# In-line waterproof holder for one midget fuse

## Who needs it
- Street-lighting contractors protect each lamp with a fuse in the supply wire, in the pole's base.
- The base floods, space is tight and the wires are short.

## Goals
- Joins one wire in line and hangs on it.
- The fuse is changed with the power off. It must come away with the load side, where a hand can pull it out with no more than 35 N. It must not drop out by itself.
- If someone forgets the power, a standard test finger put into the open supply side must not reach live metal.
- Closing must not twist the wires.

## Must fit
- Midget fuse to UL 248-14 / IEC 60269-2, 10 x 38: caps 10.2 to 10.5 mm across, length 38.1 ±0.8 mm.
- Each end takes one 8 to 16 AWG wire or two 12 to 16 AWG wires, crimped on site.
- Rubber boots over the wire entries, sold separately.

## Targets
- 600 V, 30 A; fault rating 200 kA with a suitable fuse.
- IP67 when closed, with boots on.
- −35 to 90 °C at the housing.
- Closed length at most 125 mm; at most 30 mm across.
- At most 40 g without fuse and boots.
- Withstands a 350 N pull on either wire.
- If it closes by a thread, withstands 2 N m from ordinary spanners.

## Business
- 200,000 a year.
- Middle price: cost matters, but a leak means a call-out.
- We are a plastics moulder that also makes small metal connector parts.
- Mould tools may have two side slides at most. Moulded parts get no machining afterwards.

**Design reasoning**

## What the pole base asks for

I design for at least a tenth more than the brief: 400 N on a wire and 2.2 N m on the closure. The other cases are:

- **Fuse length:** 37.3 to 38.9 mm, so one contact must follow 1.6 mm.
- **Fault:** the fuse cuts the current off early. I assume a peak of 12 kA, which tries to push end contacts apart.
- **Length:** 125 mm less the fuse and two 25 mm crimp barrels leaves 37 mm for floors, spring and contacts.

## Which side keeps the fuse, and how the holder closes

| Choice | Option | Verdict |
|---|---|---|
| Fuse contacts | A clip at each end | Loses: with equal clips, chance decides which side keeps the fuse |
| | A sprung contact at each end | Loses: nothing holds the fuse when open |
| | **Clip on the load side, sprung end contact on the supply side** | Only the load side grips the fuse, so the fuse leaves with it |
| Closure | Halves screwed into each other | Saves a piece, but 3.6 turns of thread twist a wire 3.6 times |
| | **Loose coupling nut** | Neither half has to turn |
| Seal | O-ring in a groove round the spigot | The 1.78 mm cord needs a groove about 1.4 mm deep in a 1.3 mm wall; slides would leave a seam across it |
| | **O-ring on a flange face** | No groove, and no seam under the ring |

The line half carries the supply and the load half the lamp. A 16 mm spigot on the load half enters a round socket in the line half, so they close at any angle.

## Keeping a finger off the live contact

The contact disc is 13.2 mm across, so its bore is wider than the 12 mm test finger. Loading the disc from the back would need a second sealed opening. Instead, it goes in from the front and a separate finger guard is welded in above it.

The guard's mouth is 10.7 mm across, 0.1 mm a side over the largest fuse. I estimate that the tapered finger stops 15.2 mm in. The contact lies 16.5 mm down, which leaves 1.3 mm. The guard's lower end is also the contact's outward stop.

## Following the fuse without heating the spring

The spring has 1.2 mm wire, 11.6 mm outside diameter and four active coils. Its rate is 69,000 × 1.2⁴ / (8 × 10.4³ × 4) ≈ 4 N/mm. It is 5 mm compressed at rest (20 N), and a fuse adds 2.7 to 4.3 mm, giving 31 to 37 N. A shoulder stops the contact at 5 mm. The spring is then 9.5 mm long, against 7.2 mm solid.

The spring must not carry the current. Its active wire is 131 mm long: 0.72 µΩ·m × 0.131 m / 1.13 mm² = 83 mΩ, or 75 W at 30 A. A 4 mm² copper braid carries it instead, at 7.5 A/mm². It is welded to the contact and to a shunt pin in the open, away from plastic. The pin is then crimped into the line terminal from outside.

Three raised points on the contact share a fault. I estimate 17 N of repulsion at 12 kA. A single point would see three times that, more than the spring gives.

## Holding the fuse on the load side

Four clip fingers rest 9.6 mm apart at their knees. A 10.4 mm cap bends each by 0.4 mm, with an estimated 15 N. Over the cap sizes, and friction of 0.17 to 0.43, the pull is about 8 to 29 N. The fuse stands 12.5 mm out of the load half, enough to grip.

Stress at a finger's root with the largest cap is 17 N × 8 mm / (4.4 × 0.6² / 6) ≈ 515 MPa. Mill-hardened beryllium copper yields at about 750 MPa; plain copper would stay bent.

## Squeezing the ring by a fixed amount

The spigot bottoms in the socket and leaves 1.4 mm between flange and rim. The 1.78 mm cord is squeezed by 0.38 mm, or 21%, and further tightening adds nothing.

The nut has an M22 x 1.5 thread. At 2.2 N m it clamps with about 2.2 / (0.2 × 0.022) = 500 N. The spigot's end bears on about 17 mm², so 29 MPa. A hexagon on the line body takes a second spanner, so the torque stays out of the supply wire. The load half has no spanner flats: only friction at the spigot and ring keeps the nut's lip from dragging it round. The lip rubs at a radius of 9.2 mm and the spigot's end at 7.4 mm, so at equal friction the ring must make up the rest. The load body needs flats for a spanner; they aren't in the model yet.

The nut holds about 1.5 cm³: 2.3 g in resin, 13 g in brass. Brass would take the holder from 33 to about 44 g.

Each terminal is moulded in, with a collar buried in the floor. Its wire bore is blind, so water creeping along the strands stops there.

## Pieces at 200,000 a year

| Piece | Material | Process | What it asks of the shape |
|---|---|---|---|
| Line body | PBT-GF30 V0 | Injection moulded round its terminal | Two slides form thread and hexagon; the core forms the sealing rim |
| Load body | PBT-GF30 V0 | Injection moulded round its terminal | Parted at the flange's edge; draft both ways |
| Coupling nut | PBT-GF30 V0 | Injection moulded, unscrewing core | Flats hold it while the core turns |
| Finger guard | PBT-GF30 V0 | Injection moulded | Walls of 1.1 to 1.3 mm, thicker at the weld collar; parted at the collar's top |
| Terminals | Copper ETP, tinned | Cold headed, drilled | Collar under twice the barrel's diameter |
| Shunt pin | Copper ETP, tinned | Cold headed | Plain head and shank |
| Line contact | Copper ETP, tinned | Stamped | Points two thicknesses from the edge |
| Fuse clip | Beryllium copper, tinned | Progressive die | Bend radius twice the thickness |
| Spring | Stainless steel 304 | Coiled | Closed ends |

I choose PBT over nylon because nylon swells in water, and the seal gap depends on moulded lengths.

**Bought:**
- EPDM O-ring, 15.6 x 1.78 mm.
- Copper braid.
- Adhesive-lined heat-shrink tube, 18/4.5: it passes over the 14.9 mm boss on the load body and still grips the 5.8 mm barrel.

## Order of assembly

1. Mould each body round its terminal.
2. Weld the braid to shunt pin and contact; tin the unit.
3. Drop spring and unit into the line body, hold the contact down and weld in the guard.
4. Crimp the barrel's root onto the shunt pin.
5. Set the clip on the load terminal's hollow stud and roll the stud over it.
6. Shrink on both sleeves and fit the O-ring.
7. Park the nut on the line body.

## Check against the brief

| Target | Verdict |
|---|---|
| Fuse sizes | Not shown with moulding tolerances. Nominally, contact travel is 2.7 to 4.3 mm of 5; the closest bore, between the load body's ribs, leaves a 10.5 mm cap under 0.1 mm a side, so that bore's tolerance must be worked out before the tool is cut |
| Wires | To be tested: the 4.7 mm bore takes two 12 AWG wires side by side, but the crimp on a single 16 AWG wire is unproven |
| Fuse leaves with load side, at most 35 N | To be tested: 8 to 29 N estimated |
| Test finger | To be tested: 1.3 mm spare |
| Wires not twisted | Open: only the nut has to turn, but its lip may drag the load half round until that half has spanner flats |
| 600 V, 30 A | To be tested: walls round the contacts are 1.8 mm or more |
| 200 kA | To be tested with the fuse |
| IP67 with boots | To be tested: 21% squeeze |
| −35 to 90 °C | To be tested |
| Length, width | Met: 112 mm of 125; 25.8 mm of 30 over the nut's corners |
| Mass | Met: 33 g of 40 |
| 350 N pull | To be tested. At 400 N: barrel 400 / 9.1 mm² = 44 MPa, resin under the collar 400 / 43 mm² = 9 MPa. With clamping added, the nut's lip sees at most 900 / 36 mm² = 25 MPa. A single 16 AWG wire would see 350 / 1.31 mm² = 267 MPa, more than soft copper bears: the buyer must say which wires the 350 N covers |
| 2 N m | To be tested: see the nut's wall below |
| Two slides, no machining of mouldings | Met: two slides on the line body, none on the other three; all their threads and bores are moulded |
| Middle price | Not costed |

**Weak spots:**
- The nut's wall is only 0.9 mm at the flats near its mouth. I estimate 24 MPa of hoop stress at 2.2 N m, against about 70 MPa at a weld line. A 400 N pull on top makes it at most 24 × 900 / 500 = 43 MPa. Strength and creep at 90 °C are still to be worked out; if they fall short, the wall must grow. With this thread, a thicker wall needs a larger spanner.
- The nut cannot pass the load flange, so it must go over the load wire before crimping.
- The sleeves leave 1.8 mm of each barrel bare. Boots or tape must cover it, as the supply side is live. This stays open until the sleeves reach the barrels' tips or the buyer confirms that boots are always fitted.

design.py (build123d, millimetres) builds the pieces and their assembly, and ends with product, the parts list, where each made piece names the folder of its shop programs. Its other words: bodies: what moves as one, the first standing still; joins: how the copies of a body hold; joints: a tree, each at 0 in the pose drawn; after: joints that move first; loose: taken away before the rest moves; stops: copies that meet at the end of a range; springs: their two ends; order: each copy with the way it comes from, and how far; show: about six seconds of the product at work; stands: false if it is held, hung or bolted down; set: formed after fitting; comes_out: pulls right out; slings: cloth or cord fast to two bodies; yearly: how many are made in a year; spec: the ratings, loads, sizes and flows of such a product; turn: leaves its place by turning; tools: tool points with their payload.

FILE: design.py
"""In-line waterproof holder for one 10 x 38 midget fuse, 600 V, 30 A, with its halves apart."""
from math import ceil, cos, radians, sin, tan

from build123d import *


CLOSED_L = 112
FUSE_L = 38.1  # midget fuse to UL 248-14, 10 x 38 to IEC 60269-2, sold separately
HALVES_APART = 39
DRAFT = 0.6  # tapers the straight tubes and flats
SLOPE = tan(radians(DRAFT))

# Both bodies; z = 0 is the back face
BODY_D, BACK_R = 17.2, 0.3
FLOOR, BOSS_L = 2.5, 1.8  # moulded round the terminal
LEAD_IN, CORNER_R = 0.3, 0.4  # inside the bores
PROUD = 0.1  # height of pad, pip and seam

# O-ring AS568-016, a face seal between the load flange and the line body's flat rim; the spigot backs it
RING_D, CORD = 15.6, 1.78
SEAL_GAP = 1.4  # rim to flange with the spigot bottomed: 21% squeeze

# Load body
LOAD_TUBE_L = 24.5
BAND_D, BAND_L = 17.4, 2.7
FLANGE_D, FLANGE_T = 19.4, 2.5
SPIGOT_D, SPIGOT_L, SPIGOT_R = 16, 7.5, 0.3
FLAT_X, FLAT_TURN = 7.7, -23  # flat on the spigot; the socket is round, so the halves close at any angle
POCKET_D, POCKET_R = 12.9, 0.8
RIB_W, RIB_H, RIB_L, RIB_BORE, RIB_RAMP = 1.4, 1.8, 23, 10.5, 0.4  # ribs that centre the fuse
SEAL_Z = LOAD_TUBE_L + FLANGE_T
LOAD_L = SEAL_Z + SPIGOT_L

# Terminals; z = 0 is the tip
BARREL_D, BARREL_OUT, EDGE = 5.8, 25, 0.2
WIRE_D, WIRE_L = 4.7, 15  # for one 8 to 16 AWG or two 12 to 16 AWG wires, solid or stranded
MOUTH, DRILL_POINT = 0.15, 118
COLLAR_D, COLLAR_T, COLLAR_COVER = 9.4, 1.2, 0.9  # knurled on its rim and buried in the body's floor
POST_D = 7  # rises from the collar to the shunt pin or the clip
STUD_D, STUD_BORE, RIVET_T = 5, 3.6, 0.8  # hollow stud, rolled over the clip
PIN_BORE, PIN_DEPTH = 3.5, 9  # blind, for the shunt pin
FLOOR_Z = BARREL_OUT + FLOOR
COLLAR_TOP = FLOOR_Z - COLLAR_COVER
COLLAR_Z = COLLAR_TOP - COLLAR_T

# Line body
LINE_TUBE_L = 21
HEX_AF, HEX_D, HEX_T, HEX_TURN = 23.8, 25.4, 4.8, 19  # for a 24 mm spanner
HEX_SEAM, HEX_BACK_CHAMFER, HEX_CHAMFER = 0.6, 0.4, 0.8
NECK_R = 0.3
MARK_D, MARK_DEPTH = 3.4, 0.15  # round recess in one flat
PAD_D, PAD_DROP, PAD_TURN = 2, 0.7, -102  # low pad under the flange
THREAD_D, PITCH = 22, 1.5  # ISO M22 x 1.5, 6H/6g; the crests are drawn at the nominal diameter
THREAD_DEPTH, THREAD_ROOT, THREAD_LEAD = 0.6 * PITCH, 0.22 * PITCH, PITCH / 4  # flanks in the middle of 6g
SOCKET_PLAY = 0.12  # a side, round the spigot
BORE_D, CHAMBER_D = 13.4, 12  # for the contact and for the spring
SOCKET_L = SPIGOT_L - SEAL_GAP
HEX_SEAM_Z = LINE_TUBE_L + HEX_SEAM
THREAD_Z = LINE_TUBE_L + HEX_T
LINE_L = CLOSED_L - 2 * BARREL_OUT - SEAL_Z - SEAL_GAP
SOCKET_Z = LINE_L - SOCKET_L

# Finger guard; z = 0 is the top of its collar
GUARD_D, GUARD_H = 13.1, 8  # stands inside the spigot
GUARD_BORE, GUARD_LEAD = 10.7, 0.4  # passes the fuse, and stops the IEC 61032 test finger 15.2 in
CONTACT_DEPTH = 16.5  # of the live contact below the guard's mouth
WELD_D, WELD_L = 14.2, 1.5  # seam of the ultrasonic shear joint round the collar, as welded
WELD_MELT = 0.2  # interference a side: the collar is moulded this much over the seam's diameter, the seat under it
SINK_D, SINK_L = WELD_D + WELD_MELT + 0.1, 0.5  # leads the collar in, and keeps the seam below the spigot's stop
TRAP_L = 1.5  # room for the flash under the collar
GUARD_Z = SOCKET_Z - SINK_L

# Coupling nut; z = 0 is its mouth
NUT_AF, NUT_D, NUT_H, NUT_CHAMFER = 24, 25.8, 11.8, 0.9
LIP_T, SEAM_STEP, PIP_D = 2, 0.06, 1.6  # the seam, with the gate's pip on it, is level with the lip
NUT_TURN = HEX_TURN - 120
NUT_PARKED = 3.5  # above the line body's flange
LIP_D, THREAD_L, RECESS_D = BAND_D + 0.3, 7.5, 20.3  # the recess for flange and O-ring is inside the thread's crests
LIP_Z = NUT_H - LIP_T

# Heat-shrink sleeves; z = 0 is the body's back face
SLEEVE_D, SLEEVE_L = 6.5, 23.2
LINE_FLARE_D, LOAD_FLARE_D = 13.6, 15.6
FLARE_RIM, FLARE_L, RIM_R, THROAT_R = 0.6, 2.4, 0.8, 1.5
SLEEVE_T = (SLEEVE_D - BARREL_D) / 2

# Fuse clip
FINGERS, FINGER_W, CLIP_T, CLIP_R = 4, 4.4, 0.6, 1.2
CLIP_D, CLIP_HOLE = 9, STUD_D + 0.1
GRIP_D = 9.6  # between the knees at rest; a ferrule bends each finger 0.4, with about 15 N
FINGER_L, FINGER_LEAN = 6.3, 5
TIP_W, TIP_L, TIP_ANGLE, TIP_R = 2.4, 0.65, 38, 0.6
FINGER_ANGLE, BEND_R, LEAN = 90 + FINGER_LEAN, CLIP_R + CLIP_T / 2, radians(FINGER_LEAN)
FINGER_ROOT = (GRIP_D + CLIP_T) / 2 + FINGER_L * sin(LEAN) + BEND_R * (1 - 2 * cos(LEAN))

# Line contact, spring, shunt and shunt pin
CONTACT_D, CONTACT_T = BORE_D - 0.2, 1.2
POINTS, POINT_D, POINT_H, POINT_CIRCLE = 3, 1.2, 0.3, 6.5  # they share a fault current, which then cannot lift the contact
TRAVEL, STROKE = 3.5, 5  # pushed back by a nominal fuse; to the shoulder
SPRING_D, SPRING_WIRE, SPRING_COILS, SPRING_FREE = 11.6, 1.2, 4, 19.5
BRAID_W, BRAID_T = 5.5, 1.3  # round braid of 3.1, flattened
BRAID_PAD, BRAID_FOLD, BRAID_R = 3.4, 2.2, 2
PIN_D, PIN_L, PIN_HEAD_D, PIN_HEAD_T = PIN_BORE - 0.05, PIN_DEPTH - 0.3, 8.8, 1

# Heights above the barrels' tips
CONTACT_FACE = BARREL_OUT + GUARD_Z + GUARD_H - CONTACT_DEPTH
CONTACT_Z = CONTACT_FACE - POINT_H - CONTACT_T
SHUNT_Z = FLOOR_Z + PIN_HEAD_T
FUSE_SEAT = CLOSED_L - (CONTACT_FACE - TRAVEL) - FUSE_L
CLIP_Z = FUSE_SEAT - RIVET_T - CLIP_T
NUT_Z = BARREL_OUT + THREAD_Z + NUT_PARKED
SPRING_L = CONTACT_Z - FLOOR_Z


def drafted(d, z, length, slope=SLOPE):
    """A round of diameter d at height z that narrows along its length, up or down."""
    with BuildPart() as part:
        with Locations(Plane((0, 0, z), (1, 0, 0), (0, 0, length))):
            Cone(d / 2, d / 2 - slope * abs(length), abs(length), align=(Align.CENTER, Align.CENTER, Align.MIN))
    return part.part


def rims(part, z):
    """The round edges at height z, smallest first."""
    level = part.edges().filter_by(GeomType.CIRCLE).filter_by(Plane.XY)
    return level.filter_by_position(Axis.Z, z - 0.01, z + 0.01).sort_by(SortBy.RADIUS)


def hexagon(flats, corners, z, length, bevel):
    """Drafted spanner flats with round corners from height z, chamfered at the far end."""
    with BuildPart() as part:
        add(drafted(corners, z, length))
        chamfer(rims(part, z + length), bevel)
        with BuildSketch(Plane.XY.offset(z)):
            RegularPolygon(flats / 2, 6, major_radius=False, rotation=30)
        extrude(amount=length, taper=DRAFT, mode=Mode.INTERSECT)
    return part.part


def flare(d, length, inset=0):
    """The outside of a sleeve, or with an inset the boss and barrel that it shrinks onto."""
    rim, throat = (d / 2, -FLARE_RIM), (SLEEVE_D / 2, -FLARE_L)
    with BuildPart() as part:
        with BuildSketch(Plane.XZ) as section:
            Polygon((-1, 1), (-1, -BARREL_OUT), (SLEEVE_D / 2, -BARREL_OUT), throat, rim, (d / 2, 1), align=None)
            fillet(section.vertices().sort_by_distance(rim)[0], RIM_R)
            fillet(section.vertices().sort_by_distance(throat)[0], THROAT_R)
            if inset:
                offset(amount=-inset)
            Rectangle(d, length, align=(Align.MIN, Align.MAX), mode=Mode.INTERSECT)
        revolve()
    return part.part


def tube(length, flare_d):
    """The back of a body, with the boss, moulded round its terminal."""
    with BuildPart() as part:
        add(drafted(BODY_D, length, -length))
        fillet(rims(part, 0), BACK_R)
        add(flare(flare_d, BOSS_L, SLEEVE_T))
        add(Pos(0, 0, -BARREL_OUT) * headed(FLOOR_Z), mode=Mode.SUBTRACT)
    return part.part


def threaded_neck(length):
    # Threaded all along: the turns below the parked nut are drawn, those inside it are plain
    root, out = THREAD_D / 2 - THREAD_DEPTH, THREAD_DEPTH + PROUD
    mouth = THREAD_ROOT / 2 + out * tan(radians(30))
    with BuildPart() as groove:
        with BuildLine():
            Helix(PITCH, PITCH, root)
        with BuildSketch(Plane.XZ):
            Polygon((root, -THREAD_ROOT / 2), (root + out, -mouth), (root + out, mouth), (root, THREAD_ROOT / 2), align=None)
        sweep(is_frenet=True)
    with BuildPart() as neck:
        with BuildSketch():
            Circle(THREAD_D / 2)
        extrude(amount=length - THREAD_LEAD)
        add(drafted(THREAD_D, length - THREAD_LEAD, THREAD_LEAD, THREAD_DEPTH / THREAD_LEAD))
        for turn in range(ceil(NUT_PARKED / PITCH)):
            add(Location((0, 0, (turn - 0.5) * PITCH), 180) * groove.part, mode=Mode.SUBTRACT)
    return neck.part


def make_line_body(melt=0):
    """As welded, or as moulded with the stock that the weld melts."""
    stop_z = CONTACT_Z - STROKE - BARREL_OUT
    socket_d = SPIGOT_D + 2 * (SOCKET_PLAY - SLOPE * SPIGOT_L)
    with BuildPart() as body:
        add(tube(LINE_TUBE_L, LINE_FLARE_D))
        add(hexagon(HEX_AF, HEX_D, HEX_SEAM_Z, -HEX_SEAM, HEX_BACK_CHAMFER))
        add(hexagon(HEX_AF, HEX_D, HEX_SEAM_Z, HEX_T - HEX_SEAM, HEX_CHAMFER))
        fillet(rims(body, LINE_TUBE_L)[1], NECK_R)
        add(Pos(0, 0, THREAD_Z) * threaded_neck(LINE_L - THREAD_Z))
        with Locations((-HEX_AF / 2, 0, LINE_TUBE_L + HEX_T / 2)):
            Cylinder(MARK_D / 2, 2 * MARK_DEPTH, rotation=(0, 90, 0), mode=Mode.SUBTRACT)
        with BuildSketch(Plane.YZ.rotated((0, 0, PAD_TURN))):
            with Locations((0, LINE_TUBE_L)):
                SlotCenterToCenter(2 * PAD_DROP, PAD_D, rotation=90)
        extrude(amount=BODY_D / 2 + PROUD)
        # Mould seam down the flange's front corner
        with BuildSketch(Plane.XY.offset(HEX_SEAM_Z)):
            with Locations((0, PROUD - HEX_D / 2)):
                RegularPolygon(2 * PROUD, 4)
        extrude(amount=HEX_T - HEX_SEAM - HEX_CHAMFER)
        # Spring chamber, contact bore, the guard's seat and the round socket
        add(drafted(CHAMBER_D, FLOOR, LINE_L, -SLOPE), mode=Mode.SUBTRACT)
        fillet(rims(body, FLOOR)[-1], CORNER_R)
        add(drafted(BORE_D, stop_z, LINE_L, -SLOPE), mode=Mode.SUBTRACT)
        add(drafted(WELD_D - melt, GUARD_Z, -WELD_L - TRAP_L), mode=Mode.SUBTRACT)
        add(drafted(SINK_D, SOCKET_Z, -SINK_L), mode=Mode.SUBTRACT)
        add(drafted(socket_d, SOCKET_Z, SOCKET_L, -SLOPE), mode=Mode.SUBTRACT)
        chamfer(rims(body, LINE_L)[0], EDGE)
    return body.part


def make_finger_guard(melt=0):
    """A tube that keeps fingers from the live contact, guides the fuse, and is the contact's outward stop."""
    low = GUARD_H - CONTACT_DEPTH - POINT_H
    with BuildPart() as guard:
        add(drafted(GUARD_D, 0, GUARD_H))
        fillet(rims(guard, GUARD_H), EDGE)
        add(drafted(WELD_D + melt, 0, -WELD_L))
        fillet(rims(guard, 0)[0], EDGE)
        add(drafted(BORE_D, low, -low, -SLOPE))
        add(drafted(GUARD_BORE, GUARD_H, low - GUARD_H, -SLOPE), mode=Mode.SUBTRACT)
        chamfer(rims(guard, GUARD_H)[0], GUARD_LEAD)
    return guard.part


def make_load_body():
    with BuildPart() as body:
        add(tube(LOAD_TUBE_L - BAND_L, LOAD_FLARE_D))
        add(drafted(BAND_D, LOAD_TUBE_L, -BAND_L))
        add(drafted(FLANGE_D, SEAL_Z, -FLANGE_T))
        add(drafted(SPIGOT_D, SEAL_Z, SPIGOT_L))
        fillet(rims(body, LOAD_L), SPIGOT_R)
        fillet(rims(body, LOAD_TUBE_L)[-1], EDGE)
        with BuildSketch(Plane.XY.offset(SEAL_Z + CORD)):
            with Locations((FLAT_X, 0)):
                Rectangle(SPIGOT_D, SPIGOT_D, align=(Align.MIN, Align.CENTER))
        extrude(amount=SPIGOT_L, taper=-DRAFT, mode=Mode.SUBTRACT)
        add(drafted(POCKET_D, FLOOR, LOAD_L, -SLOPE), mode=Mode.SUBTRACT)
        fillet(rims(body, FLOOR)[-1], POCKET_R)
        chamfer(rims(body, LOAD_L)[0], EDGE)
        # A rib stands in each gap between the clip's fingers and ends short of the guard
        with BuildSketch(Plane.XY.offset(FLOOR)):
            with PolarLocations((RIB_BORE + RIB_H) / 2, FINGERS):
                Rectangle(RIB_H, RIB_W)
        extrude(amount=RIB_L, taper=DRAFT)
        add(drafted(POCKET_D, FLOOR + RIB_L, -SPIGOT_L, RIB_RAMP), mode=Mode.SUBTRACT)
    return body.part


def make_coupling_nut():
    with BuildPart() as nut:
        add(hexagon(NUT_AF, NUT_D, LIP_Z, -LIP_Z, NUT_CHAMFER))
        add(hexagon(NUT_AF - 2 * SEAM_STEP, NUT_D - 2 * SEAM_STEP, LIP_Z, LIP_T, NUT_CHAMFER))
        with BuildSketch(Plane.YZ):
            with Locations((0, LIP_Z)):
                Circle(PIP_D / 2)
        extrude(amount=NUT_AF / 2 + PROUD)
        # Thread, its run-out, and the lip that passes over the load body and catches its flange
        with BuildSketch():
            Circle(THREAD_D / 2)
        extrude(amount=THREAD_L, mode=Mode.SUBTRACT)
        add(drafted(RECESS_D, THREAD_L, LIP_Z - THREAD_L), mode=Mode.SUBTRACT)
        add(drafted(THREAD_D, THREAD_L, THREAD_DEPTH, 1), mode=Mode.SUBTRACT)
        fillet(rims(nut, LIP_Z)[0], CORNER_R)
        add(drafted(LIP_D, LIP_Z, LIP_T, -SLOPE), mode=Mode.SUBTRACT)
        chamfer(rims(nut, 0)[0], EDGE)
    return nut.part


def make_o_ring():
    with BuildPart() as ring:
        Torus((RING_D + CORD) / 2, CORD / 2)
    return ring.part


def make_sleeve(flare_d):
    with BuildPart() as sleeve:
        add(flare(flare_d, SLEEVE_L))
        add(flare(flare_d, SLEEVE_L, SLEEVE_T), mode=Mode.SUBTRACT)
    return sleeve.part


def terminal_outline(post_z, stud_l=0):
    """Half section of a terminal: barrel, collar, post and, on the load side, a stud."""
    stud = [(STUD_D / 2, post_z), (STUD_D / 2, post_z + stud_l)] if stud_l else []
    return [(0, 0), (BARREL_D / 2 - EDGE, 0), (BARREL_D / 2, EDGE), (BARREL_D / 2, COLLAR_Z),
            (COLLAR_D / 2, COLLAR_Z), (COLLAR_D / 2, COLLAR_TOP), (POST_D / 2, COLLAR_TOP), (POST_D / 2, post_z),
            *stud, (0, post_z + stud_l)]


def headed(post_z, stud_l=0):
    """A terminal without its bores."""
    with BuildPart() as part:
        with BuildSketch(Plane.XZ):
            Polygon(*terminal_outline(post_z, stud_l), align=None)
        revolve()
        fillet(rims(part, COLLAR_Z) + rims(part, COLLAR_TOP), EDGE)
    return part.part


def blind_bore(d, z, depth, mouth):
    """A drilled hole from height z, up or down, with its chamfered mouth and its point."""
    tip = abs(depth) + d / 2 / tan(radians(DRILL_POINT / 2))
    with BuildPart() as bore:
        with BuildSketch(Plane((0, 0, z), (1, 0, 0), (0, -depth, 0))):
            Polygon((0, 0), (d / 2 + mouth, 0), (d / 2, mouth), (d / 2, abs(depth)), (0, tip), align=None)
        revolve()
    return bore.part


def terminal(post_z, stud_l=0):
    """A crimp terminal; its wire bore is blind, so that no water follows the strands."""
    with BuildPart() as part:
        add(headed(post_z, stud_l))
        add(blind_bore(WIRE_D, 0, WIRE_L, MOUTH), mode=Mode.SUBTRACT)
    return part.part


def make_line_terminal():
    # The barrel's root is crimped on the shunt pin; the four small indents under the sleeve are left out
    with BuildPart() as part:
        add(terminal(FLOOR_Z))
        add(blind_bore(PIN_BORE, FLOOR_Z, -PIN_DEPTH, LEAD_IN), mode=Mode.SUBTRACT)
    return part.part


def make_load_terminal():
    """With its stud rolled over the clip; the fuse stands on the rolled rim."""
    with BuildPart() as part:
        add(terminal(CLIP_Z, CLIP_T))
        with BuildSketch(Plane.XY.offset(FUSE_SEAT)):
            Circle(POST_D / 2)
        extrude(amount=-RIVET_T)
        fillet(rims(part, FUSE_SEAT), EDGE)
        add(blind_bore(STUD_BORE, FUSE_SEAT, -RIVET_T, MOUTH), mode=Mode.SUBTRACT)
    return part.part


def make_fuse_clip():
    """A basket of tapered fingers that lean in to grip a ferrule of 10.2 to 10.5 and flare to let it in."""
    with BuildLine():
        foot = Line((POST_D / 2, CLIP_T / 2), (FINGER_ROOT, CLIP_T / 2))
        root = JernArc(foot @ 1, foot % 1, BEND_R, FINGER_ANGLE)
        leaf = PolarLine(root @ 1, FINGER_L, FINGER_ANGLE)
        knee = JernArc(leaf @ 1, leaf % 1, BEND_R, -TIP_ANGLE)
        tip = PolarLine(knee @ 1, TIP_L, FINGER_ANGLE - TIP_ANGLE)
    with BuildPart() as finger:
        for lines, width in (([foot, root], FINGER_W), ([knee, tip], TIP_W)):
            with BuildSketch(Plane.XZ):
                trace(lines, CLIP_T)
            extrude(amount=width / 2, both=True)
        ends = [Plane.XZ.from_local_coords(leaf @ end) for end in (0, 1)]
        loft([finger.faces().sort_by_distance(end)[0] for end in ends], ruled=True)
        fillet(finger.faces().sort_by(Axis.Z)[-1].edges().sort_by(SortBy.LENGTH)[:2], TIP_R)
    with BuildPart() as clip:
        with BuildSketch():
            Circle(CLIP_D / 2)
            Circle(CLIP_HOLE / 2, mode=Mode.SUBTRACT)
        extrude(amount=CLIP_T)
        with PolarLocations(0, FINGERS, 180 / FINGERS):
            add(finger.part)
    return clip.part


def make_line_contact():
    with BuildPart() as contact:
        with BuildSketch():
            Circle(CONTACT_D / 2)
        extrude(amount=CONTACT_T)
        raised, sunk = (drafted(POINT_D + 2 * POINT_H, z, POINT_H, 1) for z in (CONTACT_T, 0))
        with PolarLocations(POINT_CIRCLE / 2, POINTS, 180):
            add(raised)
            add(sunk, mode=Mode.SUBTRACT)
    return contact.part


def make_shunt_pin():
    """Takes the braid's lower weld; its head passes through the spring."""
    with BuildPart() as pin:
        with BuildSketch():
            Circle(PIN_HEAD_D / 2)
        extrude(amount=PIN_HEAD_T)
        with BuildSketch():
            Circle(PIN_D / 2)
        extrude(amount=-PIN_L)
        fillet(rims(pin, 0) + rims(pin, PIN_HEAD_T), EDGE)
        chamfer(rims(pin, -PIN_L), LEAD_IN)
    return pin.part


def make_spring():
    with BuildPart() as spring:
        with BuildSketch():
            Circle(SPRING_D / 2)
            Circle(SPRING_D / 2 - SPRING_WIRE, mode=Mode.SUBTRACT)
        extrude(amount=SPRING_L)
    return spring.part


def make_shunt():
    """Slack braid with a welded pad at each end; it folds to an S that stays clear of the spring."""
    low, high = BRAID_T / 2, CONTACT_Z - SHUNT_Z - BRAID_T / 2
    with BuildPart() as shunt:
        with BuildLine(Plane.XZ):
            FilletPolyline((-BRAID_PAD, low), (BRAID_FOLD, low), (-BRAID_FOLD, high), (BRAID_PAD, high), radius=BRAID_R)
        with BuildSketch(Plane.YZ.offset(-BRAID_PAD)):
            Rectangle(BRAID_W, BRAID_T, align=(Align.CENTER, Align.MIN))
        sweep()
    return shunt.part


LINE_X, LOAD_X = -HALVES_APART / 2, HALVES_APART / 2

if __name__ == "__main__":
    assembly = Compound(children=[
        Location((LINE_X, 0, BARREL_OUT), HEX_TURN) * make_line_body(),  # Line body-1
        Location((LINE_X, 0, 0)) * make_line_terminal(),  # Line terminal-1
        Location((LINE_X, 0, BARREL_OUT)) * make_sleeve(LINE_FLARE_D),  # Line sleeve-1
        Location((LINE_X, 0, FLOOR_Z)) * make_shunt_pin(),  # Shunt pin-1
        Location((LINE_X, 0, SHUNT_Z)) * make_shunt(),  # Shunt-1
        Location((LINE_X, 0, FLOOR_Z)) * make_spring(),  # Spring-1
        Location((LINE_X, 0, CONTACT_Z)) * make_line_contact(),  # Line contact-1
        Location((LINE_X, 0, BARREL_OUT + GUARD_Z)) * make_finger_guard(),  # Finger guard-1
        Location((LINE_X, 0, NUT_Z), NUT_TURN) * make_coupling_nut(),  # Coupling nut-1
        Location((LOAD_X, 0, BARREL_OUT), FLAT_TURN) * make_load_body(),  # Load body-1
        Location((LOAD_X, 0, 0)) * make_load_terminal(),  # Load terminal-1
        Location((LOAD_X, 0, BARREL_OUT)) * make_sleeve(LOAD_FLARE_D),  # Load sleeve-1
        Location((LOAD_X, 0, CLIP_Z), FLAT_TURN) * make_fuse_clip(),  # Fuse clip-1
        Location((LOAD_X, 0, BARREL_OUT + SEAL_Z + CORD / 2)) * make_o_ring(),  # O-ring-1
    ])

UP, DOWN = [0, 0, 1], [0, 0, -1]
RESIN = {"material": "PBT-GF30 V0", "finish": "black plastic"}
COPPER = {"material": "copper ETP", "finish": "tin"}
SHRINK_TUBE = {"bought": "adhesive-lined heat-shrink tube 18/4.5", "material": "polyolefin", "finish": "black rubber"}
BODY_THREAD = {"male": True, "d": THREAD_D, "pitch": PITCH, "from": [0, 0, LINE_L - THREAD_LEAD], "to": [0, 0, THREAD_Z]}
NUT_THREAD = {"male": False, "d": THREAD_D, "pitch": PITCH, "from": [0, 0, 0], "to": [0, 0, THREAD_L]}
NUT_LIFT, HALF_LIFT, SWING_LIFT = 72, 100, 10  # by hand, to pass the nut over the load half
NUT_DRAW = NUT_Z + LIP_Z - (CLOSED_L - BARREL_OUT - LOAD_TUBE_L)
NUT_STOP, NUT_TIGHT, NUT_OFF = (round(rise * 360 / PITCH) for rise in (-NUT_PARKED, -NUT_DRAW, NUT_LIFT))

product = {
    "name": "In-line waterproof midget fuse holder",
    "yearly": 200000,
    "pieces": {
        "Line body": {"folder": "line_body", **RESIN, "threads": [BODY_THREAD]},
        "Load body": {"folder": "load_body", **RESIN},
        "Coupling nut": {"folder": "coupling_nut", **RESIN, "threads": [NUT_THREAD]},
        "Finger guard": {"folder": "finger_guard", **RESIN},
        "Line terminal": {"folder": "line_terminal", **COPPER},
        "Load terminal": {"folder": "load_terminal", **COPPER, "set": True},
        "Line contact": {"folder": "line_contact", **COPPER},
        "Shunt pin": {"folder": "shunt_pin", **COPPER},
        "Fuse clip": {"folder": "fuse_clip", "material": "beryllium copper", "finish": "tin"},  # mill-hardened strip
        "Spring": {"folder": "spring", "material": "stainless steel 304", "finish": "stainless steel"},
        "Shunt": {"bought": "copper round braid 4 mm2", "material": "copper braid", "finish": "tin", "grams": 0.7},
        "Line sleeve": SHRINK_TUBE,
        "Load sleeve": SHRINK_TUBE,
        "O-ring": {"bought": "ORING 15.6x1.78", "material": "rubber EPDM", "finish": "black rubber"},
    },
    "bodies": {
        "line half": ["Line body-1"],
        "contact": ["Line contact-1"],
        "nut": ["Coupling nut-1"],
        "load half": ["Load body-1", "Load terminal-1", "Load sleeve-1", "Fuse clip-1", "O-ring-1"],
    },
    "joins": [
        ["Line body-1", "Line terminal-1", "overmould"],
        ["Load body-1", "Load terminal-1", "overmould"],
        ["O-ring-1", "Load body-1", "press"],  # held by 2.5% of stretch and drawn at its free size
        ["Load terminal-1", "Fuse clip-1", "stake"],
        ["Shunt-1", "Shunt pin-1", "weld"],  # resistance welds, which leave the braid between them limp
        ["Shunt-1", "Line contact-1", "weld"],
        ["Line terminal-1", "Shunt pin-1", "crimp"],
        ["Finger guard-1", "Line body-1", "weld"],  # ultrasonic, to depth, with a sleeve horn on the collar
        # The sleeves insulate the barrels and hold by their hot-melt lining; the moulding seals the terminals
        ["Line sleeve-1", "Line terminal-1", "glue"],
        ["Line sleeve-1", "Line body-1", "glue"],
        ["Load sleeve-1", "Load terminal-1", "glue"],
        ["Load sleeve-1", "Load body-1", "glue"],
    ],
    "joints": [
        # The nut leaves its thread 4 above its parking place; from there on it is carried by hand
        {"name": "nut", "type": "screw", "on": "line half", "moves": "nut", "at": [LINE_X, 0, NUT_Z], "axis": UP,
         "pitch": PITCH, "range": [NUT_STOP, NUT_OFF], "comes_out": True},
        {"name": "contact", "type": "slide", "on": "line half", "moves": "contact", "at": [LINE_X, 0, CONTACT_Z], "axis": UP,
         "range": [-STROKE, 0]},
        # No pivot joins the halves: a hand lifts the load half, turns it over and plugs it in
        {"name": "plug", "type": "turn-slide", "on": "line half", "moves": "load half", "at": [0, 0, CLOSED_L / 2], "axis": UP,
         "about": [0, -1, 0], "range": {"slide": [0, HALF_LIFT], "turn": [0, 180]}, "loose": True,
         "after": {"nut": NUT_OFF, "plug.slide": SWING_LIFT}},
    ],
    "stops": [
        # Only with the halves apart; closed, the lip meets the load flange first, at NUT_TIGHT
        {"joint": "nut", "at": NUT_STOP, "between": ["Coupling nut-1", "Line body-1"]},
        {"joint": "contact", "at": -STROKE, "between": ["Line contact-1", "Line body-1"]},
        {"joint": "contact", "at": 0, "between": ["Line contact-1", "Finger guard-1"]},
    ],
    "springs": [{"copy": "Spring-1", "from": ["line half", [LINE_X, 0, FLOOR_Z]], "to": ["contact", [LINE_X, 0, CONTACT_Z]]}],
    "slings": [["Shunt-1", "line half", "contact"]],
    "order": [
        {"put": ["Line terminal-1"]},
        {"put": ["Line body-1"], "from": UP, "travel": 12},  # moulded round it
        {"put": ["Spring-1"], "from": UP, "travel": 35},
        {"group": "contact unit", "steps": [
            {"put": ["Shunt pin-1"]},
            {"put": ["Shunt-1"], "from": UP, "travel": 10},
            {"put": ["Line contact-1"], "from": UP, "travel": 10}]},  # welded bare, in the open, then tinned as one
        {"put": ["@contact unit"], "from": UP, "travel": 45},  # through the spring, held down until the guard is in
        {"put": ["Finger guard-1"], "from": UP, "travel": 20},  # welded; then the shunt pin is crimped from outside
        {"put": ["Line sleeve-1"], "from": DOWN, "travel": 30},
        {"group": "load half", "steps": [
            {"put": ["Load terminal-1"]},
            {"put": ["Load body-1"], "from": UP, "travel": 12},  # moulded round it
            {"put": ["Fuse clip-1"], "from": UP, "travel": 35},  # riveted against an anvil in the wire bore
            {"put": ["Load sleeve-1"], "from": DOWN, "travel": 30},
            {"put": ["O-ring-1"], "from": UP, "travel": 12}]},
        {"put": ["Coupling nut-1"], "from": UP, "travel": 10},  # screwed on
        {"put": ["@load half"], "from": [1, 0, 0], "travel": 20},  # packed beside the line half
    ],
    "show": [
        {"move": {"nut": NUT_OFF}, "seconds": 1.5},
        {"move": {"plug.slide": SWING_LIFT}, "seconds": 0.5},
        {"move": {"plug.turn": 180}, "seconds": 1},
        {"move": {"plug.slide": 0, "contact": -TRAVEL}, "seconds": 1},
        {"move": {"nut": NUT_TIGHT}, "seconds": 2},
    ],
    "stands": False,
    "spec": {
        "volts": 600, "amps": 30, "hz": 60, "ka": 200, "watts_lost": 1, "grams": 33,
        "ip": "IP67",  # closed, with boots over the crimps
        # One cap sits in the clip; the other bears end-on against the sprung line contact
        "mates": [["Fuse clip-1", "holder 10x38", [LOAD_X, 0, FUSE_SEAT + FUSE_L / 2], UP]],
        "swap": {"pull": UP, "grip": "Load body-1", "release": "nut", "live": False, "tools": True},
        "loads": [{"joint": "nut", "newton_metres": 2.2},
                  *[{"on": f"{side} terminal-1", "newtons": 400, "way": DOWN} for side in ("Line", "Load")]],
    },
}
